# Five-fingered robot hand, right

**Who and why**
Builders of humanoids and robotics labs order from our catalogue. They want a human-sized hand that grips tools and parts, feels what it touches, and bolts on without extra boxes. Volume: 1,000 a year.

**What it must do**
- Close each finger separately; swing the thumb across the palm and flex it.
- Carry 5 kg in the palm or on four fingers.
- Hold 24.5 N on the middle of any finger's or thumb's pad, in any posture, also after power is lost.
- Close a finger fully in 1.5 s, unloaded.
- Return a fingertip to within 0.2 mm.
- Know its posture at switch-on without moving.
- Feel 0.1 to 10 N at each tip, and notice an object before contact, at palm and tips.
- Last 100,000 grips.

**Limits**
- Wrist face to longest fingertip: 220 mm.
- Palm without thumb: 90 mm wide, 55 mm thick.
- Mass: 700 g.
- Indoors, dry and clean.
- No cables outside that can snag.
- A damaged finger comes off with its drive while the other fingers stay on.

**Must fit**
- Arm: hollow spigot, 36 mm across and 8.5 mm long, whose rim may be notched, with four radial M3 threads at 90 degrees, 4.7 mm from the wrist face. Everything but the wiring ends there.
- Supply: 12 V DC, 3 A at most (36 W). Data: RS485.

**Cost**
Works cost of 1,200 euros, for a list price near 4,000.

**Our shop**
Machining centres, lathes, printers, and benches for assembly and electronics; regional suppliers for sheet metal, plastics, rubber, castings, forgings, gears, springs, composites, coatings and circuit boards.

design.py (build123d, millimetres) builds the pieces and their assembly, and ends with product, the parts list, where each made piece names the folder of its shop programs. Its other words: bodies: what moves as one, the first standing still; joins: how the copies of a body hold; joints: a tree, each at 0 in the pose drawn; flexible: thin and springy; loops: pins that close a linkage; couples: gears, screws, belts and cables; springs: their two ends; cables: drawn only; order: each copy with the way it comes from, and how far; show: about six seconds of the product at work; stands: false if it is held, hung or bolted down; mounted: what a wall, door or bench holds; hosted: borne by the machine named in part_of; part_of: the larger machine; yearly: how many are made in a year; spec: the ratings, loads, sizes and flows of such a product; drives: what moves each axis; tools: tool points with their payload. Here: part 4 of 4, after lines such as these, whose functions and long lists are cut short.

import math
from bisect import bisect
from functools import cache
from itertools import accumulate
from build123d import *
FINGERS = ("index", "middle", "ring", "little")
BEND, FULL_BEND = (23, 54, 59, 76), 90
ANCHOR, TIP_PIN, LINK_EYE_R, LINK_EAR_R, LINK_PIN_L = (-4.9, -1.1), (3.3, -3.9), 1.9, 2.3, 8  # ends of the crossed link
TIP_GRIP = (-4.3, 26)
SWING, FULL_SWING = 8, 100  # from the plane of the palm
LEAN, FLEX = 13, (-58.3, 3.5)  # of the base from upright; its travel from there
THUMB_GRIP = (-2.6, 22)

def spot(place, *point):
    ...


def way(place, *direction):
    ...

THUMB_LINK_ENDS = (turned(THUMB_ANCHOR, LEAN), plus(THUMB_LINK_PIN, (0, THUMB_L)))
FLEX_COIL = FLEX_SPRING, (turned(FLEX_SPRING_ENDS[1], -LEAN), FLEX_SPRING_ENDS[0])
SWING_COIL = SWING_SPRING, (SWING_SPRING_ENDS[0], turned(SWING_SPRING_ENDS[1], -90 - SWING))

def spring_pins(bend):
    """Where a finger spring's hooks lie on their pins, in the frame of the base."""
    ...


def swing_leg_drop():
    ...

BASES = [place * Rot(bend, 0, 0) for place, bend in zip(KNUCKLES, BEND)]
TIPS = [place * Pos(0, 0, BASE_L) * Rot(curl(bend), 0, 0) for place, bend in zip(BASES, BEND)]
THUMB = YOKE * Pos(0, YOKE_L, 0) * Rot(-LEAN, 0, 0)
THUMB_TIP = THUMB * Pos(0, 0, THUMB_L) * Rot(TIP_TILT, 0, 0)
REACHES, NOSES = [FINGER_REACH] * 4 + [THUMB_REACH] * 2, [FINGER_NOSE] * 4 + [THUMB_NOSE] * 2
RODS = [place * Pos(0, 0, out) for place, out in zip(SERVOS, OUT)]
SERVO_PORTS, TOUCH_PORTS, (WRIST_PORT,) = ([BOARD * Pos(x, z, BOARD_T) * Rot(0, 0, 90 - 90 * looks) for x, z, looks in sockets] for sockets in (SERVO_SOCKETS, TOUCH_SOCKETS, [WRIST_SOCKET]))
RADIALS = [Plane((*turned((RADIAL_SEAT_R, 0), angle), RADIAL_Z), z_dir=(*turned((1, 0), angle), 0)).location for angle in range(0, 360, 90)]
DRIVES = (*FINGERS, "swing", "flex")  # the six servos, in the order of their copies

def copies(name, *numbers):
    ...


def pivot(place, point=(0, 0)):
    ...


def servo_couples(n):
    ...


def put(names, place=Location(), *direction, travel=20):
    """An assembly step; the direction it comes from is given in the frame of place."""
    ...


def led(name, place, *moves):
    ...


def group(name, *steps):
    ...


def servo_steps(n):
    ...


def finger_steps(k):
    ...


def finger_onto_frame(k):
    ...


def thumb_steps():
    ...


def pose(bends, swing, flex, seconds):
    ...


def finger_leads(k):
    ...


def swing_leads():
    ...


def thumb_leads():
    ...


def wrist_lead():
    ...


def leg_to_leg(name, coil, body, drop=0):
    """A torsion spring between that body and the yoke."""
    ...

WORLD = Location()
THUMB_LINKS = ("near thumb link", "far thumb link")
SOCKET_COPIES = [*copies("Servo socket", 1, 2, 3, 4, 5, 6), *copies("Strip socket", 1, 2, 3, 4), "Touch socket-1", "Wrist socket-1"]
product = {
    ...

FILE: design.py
    "loops": [
        *({"between": [f"{name} link", f"{name} tip"], **pivot(tip, TIP_PIN)} for name, tip in zip(FINGERS, TIPS)),
        *({"between": [bar, "thumb tip"], **pivot(THUMB, THUMB_LINK_ENDS[1])} for bar in THUMB_LINKS),
        *({"between": [f"{name} rod", body], **pivot(place, (0, reach))} for name, body, place, reach in zip(DRIVES, [f"{f} base" for f in FINGERS] + ["thumb yoke", "thumb tip"], RODS, REACHES))],
    "springs": [*({"copy": f"{name.title()} spring-1", "from": [f"{name} base", spot(place, *crank)], "to": [f"{name} tip", spot(place, *tip)]} for name, place, (crank, tip) in zip(FINGERS, BASES, map(spring_pins, BEND))),
                leg_to_leg("flexion", FLEX_COIL, "thumb base"), leg_to_leg("swing", SWING_COIL, "palm", swing_leg_drop())],
    "couples": [couple for n in range(1, 7) for couple in servo_couples(n)],
    # The motor gives 4 mNm/A less 0.03 A of its own friction; with 0.76 for gearbox and spur pair and 0.39 for the greased screw, a servo pushes 129 N at 0.4 A and 339 N at 1 A, and runs 10 mm a second unloaded.
    # Stalled, the motor would take 1.5 A cold and 1.2 A hot, so the controller's limit of 1 A mean decides the force. It allows that for 1 s, in both directions: unscrewing takes under half of the torque that tightened.
    # The screw's 4 degrees of lead then hold the grip without current. A knuckle at 74 degrees a second turns its fingertip at 141 on average.
    # The cranks' arms change over the range (knuckle 4.9 to 8.7 mm, swing 4.4 to 7.2, flexion 5.7 to 6.8); the torques are those at the mean arm, and the speeds those without load
    "drives": [{"joint": joint, "by": [f"Motor stator-{n}", f"Motor rotor-{n}"], "rated": rated, "peak": peak, "speed": speed, "brake": False}
               for n, (joint, rated, peak, speed) in enumerate([*((f"{name} knuckle", 0.99, 2.6, 74) for name in FINGERS), ("thumb swing", 0.81, 2.1, 90), ("thumb flexion", 0.84, 2.2, 88)], 1)],
    # The hand holds 5 kg, in its palm or on four fingers. With a fifth lost in the pivots, the middle of a finger's pad presses with 22 N straight and 26 to 30 N from 15 degrees of bend on,
    # and the thumb's with 17 to 20 N. Locked, each holds 24.5 N anywhere, which puts at most 290 N on a finger's thrust bearing, 380 N on the flexion servo's and 550 N on the swing servo's.
    # Two fingers that pinch against the thumb with 50 N put 680 to 780 N on the flexion servo's, which is rated for 1 kN.
    "tools": [{"on": "Palm shell-1", "at": [0, -21, 75], "payload_kg": 5},
              *({"on": f"Tip pad-{n}", "at": spot(tip, 0, *TIP_GRIP), "payload_kg": 5 / 4} for n, tip in enumerate(TIPS, 1))],
    "order": [
        *(step for n in range(1, 7) for step in servo_steps(n)), *(step for k in range(4) for step in finger_steps(k)), *thumb_steps(),
        group("palm shell", put("Palm shell-1"), put("Palm panel-1", WORLD, 0, -1, 0), put("Sensor window-1", WORLD, 0, -1, 0)),
        group("driver", put("Driver board-1"), put([*SOCKET_COPIES, "Range riser-1"], WORLD, 0, -1, 0), put("Range board-1", WORLD, 0, -1, 0)),
        put("Palm frame-1"), put("Swing bush-1", WORLD, 0, 0, 1, travel=5), put("Swing bush-2", WORLD, 0, 0, -1, travel=5), put(copies("Window sleeve", 1, 2, 3, 4), WORLD, 0, -1, 0),
        led("@thumb", WORLD, (1.5, 0, 0), (0, -90, 0)), led("Swing spring-1", WORLD, (0, 0, 2.5), (0, -2, 0), (0, 0, 70)), put("Swing shaft-1", WORLD, 0, 0, 1, travel=90),
        put("Thumb tail pin-1", WORLD, 0, 0, -1, travel=40), put("Keeper-1", WORLD, 0, 0, -1),
        *(step for k in (1, 2, 0, 3) for step in finger_onto_frame(k)),
        put("Wrist collar-1", WORLD, 0, 0, -1), put("Collar sleeve-1", WORLD, 0, 0, -1), put(copies("Collar screw", 1, 2, 3, 4), WORLD, 0, 0, -1, travel=30),
        put("Wrist board-1", WORLD, 0, 0, -1), put(copies("Wrist board screw", 1, 2, 3, 4), WORLD, 0, 0, -1),
        led("@driver", WORLD, (0, -3, 0), (-80, 0, 0)), put(copies("Board screw", 1, 2, 3, 4), WORLD, 0, -1, 0, travel=8),
        *(put(c.replace("socket", "plug"), port, 0, 1, 0, travel=3.5) for c, port in zip(SOCKET_COPIES, [*SERVO_PORTS, *TOUCH_PORTS, WRIST_PORT])),
        led("@palm shell", WORLD, (0, -5, 0), (-1.5, -5, 0), (0, -10, 0), (-6, 0, -15), (0, -1.5, 0), (-90, 0, 0)), put(copies("Shell screw", 1, 2, 3, 4, 5), WORLD, 0, -1, 0),
        put("Back cover-1", WORLD, 0, 1, 0, travel=30), put(copies("Cover screw", 1, 2, 3, 4), WORLD, 0, 1, 0),
        *(put(f"Arm screw-{n}", place, 0, 0, 1) for n, place in enumerate(RADIALS, 1))],
    # Rails: 12 V, 3 A from the arm, through the wrist board's 3 A fuse and the wrist lead to six H-bridges on the driver board. The wrist plug has four poles each for 12 V and ground, and two for RS485.
    # The controller regulates each motor's mean current, 1 A at most, by pulsing its bridge at 100 kHz with slow decay and reading the current in the middle of each pulse; the winding's 0.08 mH leave 0.35 A of ripple.
    # The bridges' own chopper, which its DAC sets to 1.5 A and to none in reset, lies above that ripple and only guards against faults. A motor held at 1 A takes 0.65 A from the rail, so four grip at once; for more the limit falls to 0.85 A.
    # The controller works out each winding's heat from its current, and stops a motor at 100 C; its watchdog resets it if it hangs.
    # 3.3 V, 0.3 A from that board's step-down converter for controller, RS485 and range board, through one resettable fuse for the encoders, and through one for each touch lead.
    # Each servo has a plug of its own: poles 1 and 2 the motor lead from its H-bridge, 3 to 5 the encoder lead. Each touch lead has a socket to a channel of the I2C switch.
    # An encoder reads the angles of both spur gears, which drift 15 degrees apart with each turn of the screw, and sends the rod's absolute position as a serial word. Nothing is counted or stored as it runs, and no axis needs homing.
    # The arm's stop button cuts the 12 V. The motors run down and the screws lock themselves; the controller slows each rod over the last 1 mm of its range, so that none coasts onto a hard end.
    "cables": [*(cable for k in range(4) for cable in finger_leads(k)), *swing_leads(), *thumb_leads(), wrist_lead()],
    "show": [pose((0, 0, 0, 0), 0, FLEX[0], 1.2), pose((0, 0, 0, 0), 85, FLEX[0], 0.9), pose((45, 0, 0, 0), 85, -10, 0.8), pose((0, 0, 0, 0), 85, FLEX[0], 0.7),
             pose([FULL_BEND] * 4, 25, -30, 1.3), pose(BEND, SWING, 0, 1.2)],
    "stands": False, "mounted": ["Wrist collar-1"], "part_of": "humanoid robot arm",
    "spec": {"grams": 580, "volts": 12, "watts": 36, "loads": [{"on": pad, "newtons": 24.5, "way": way(tip, 0, 1, 0), "at": spot(tip, 0, *grip)}
                                                                for pad, tip, grip in (("Tip pad-1", TIPS[0], TIP_GRIP), ("Thumb pad-1", THUMB_TIP, THUMB_GRIP))]},
}
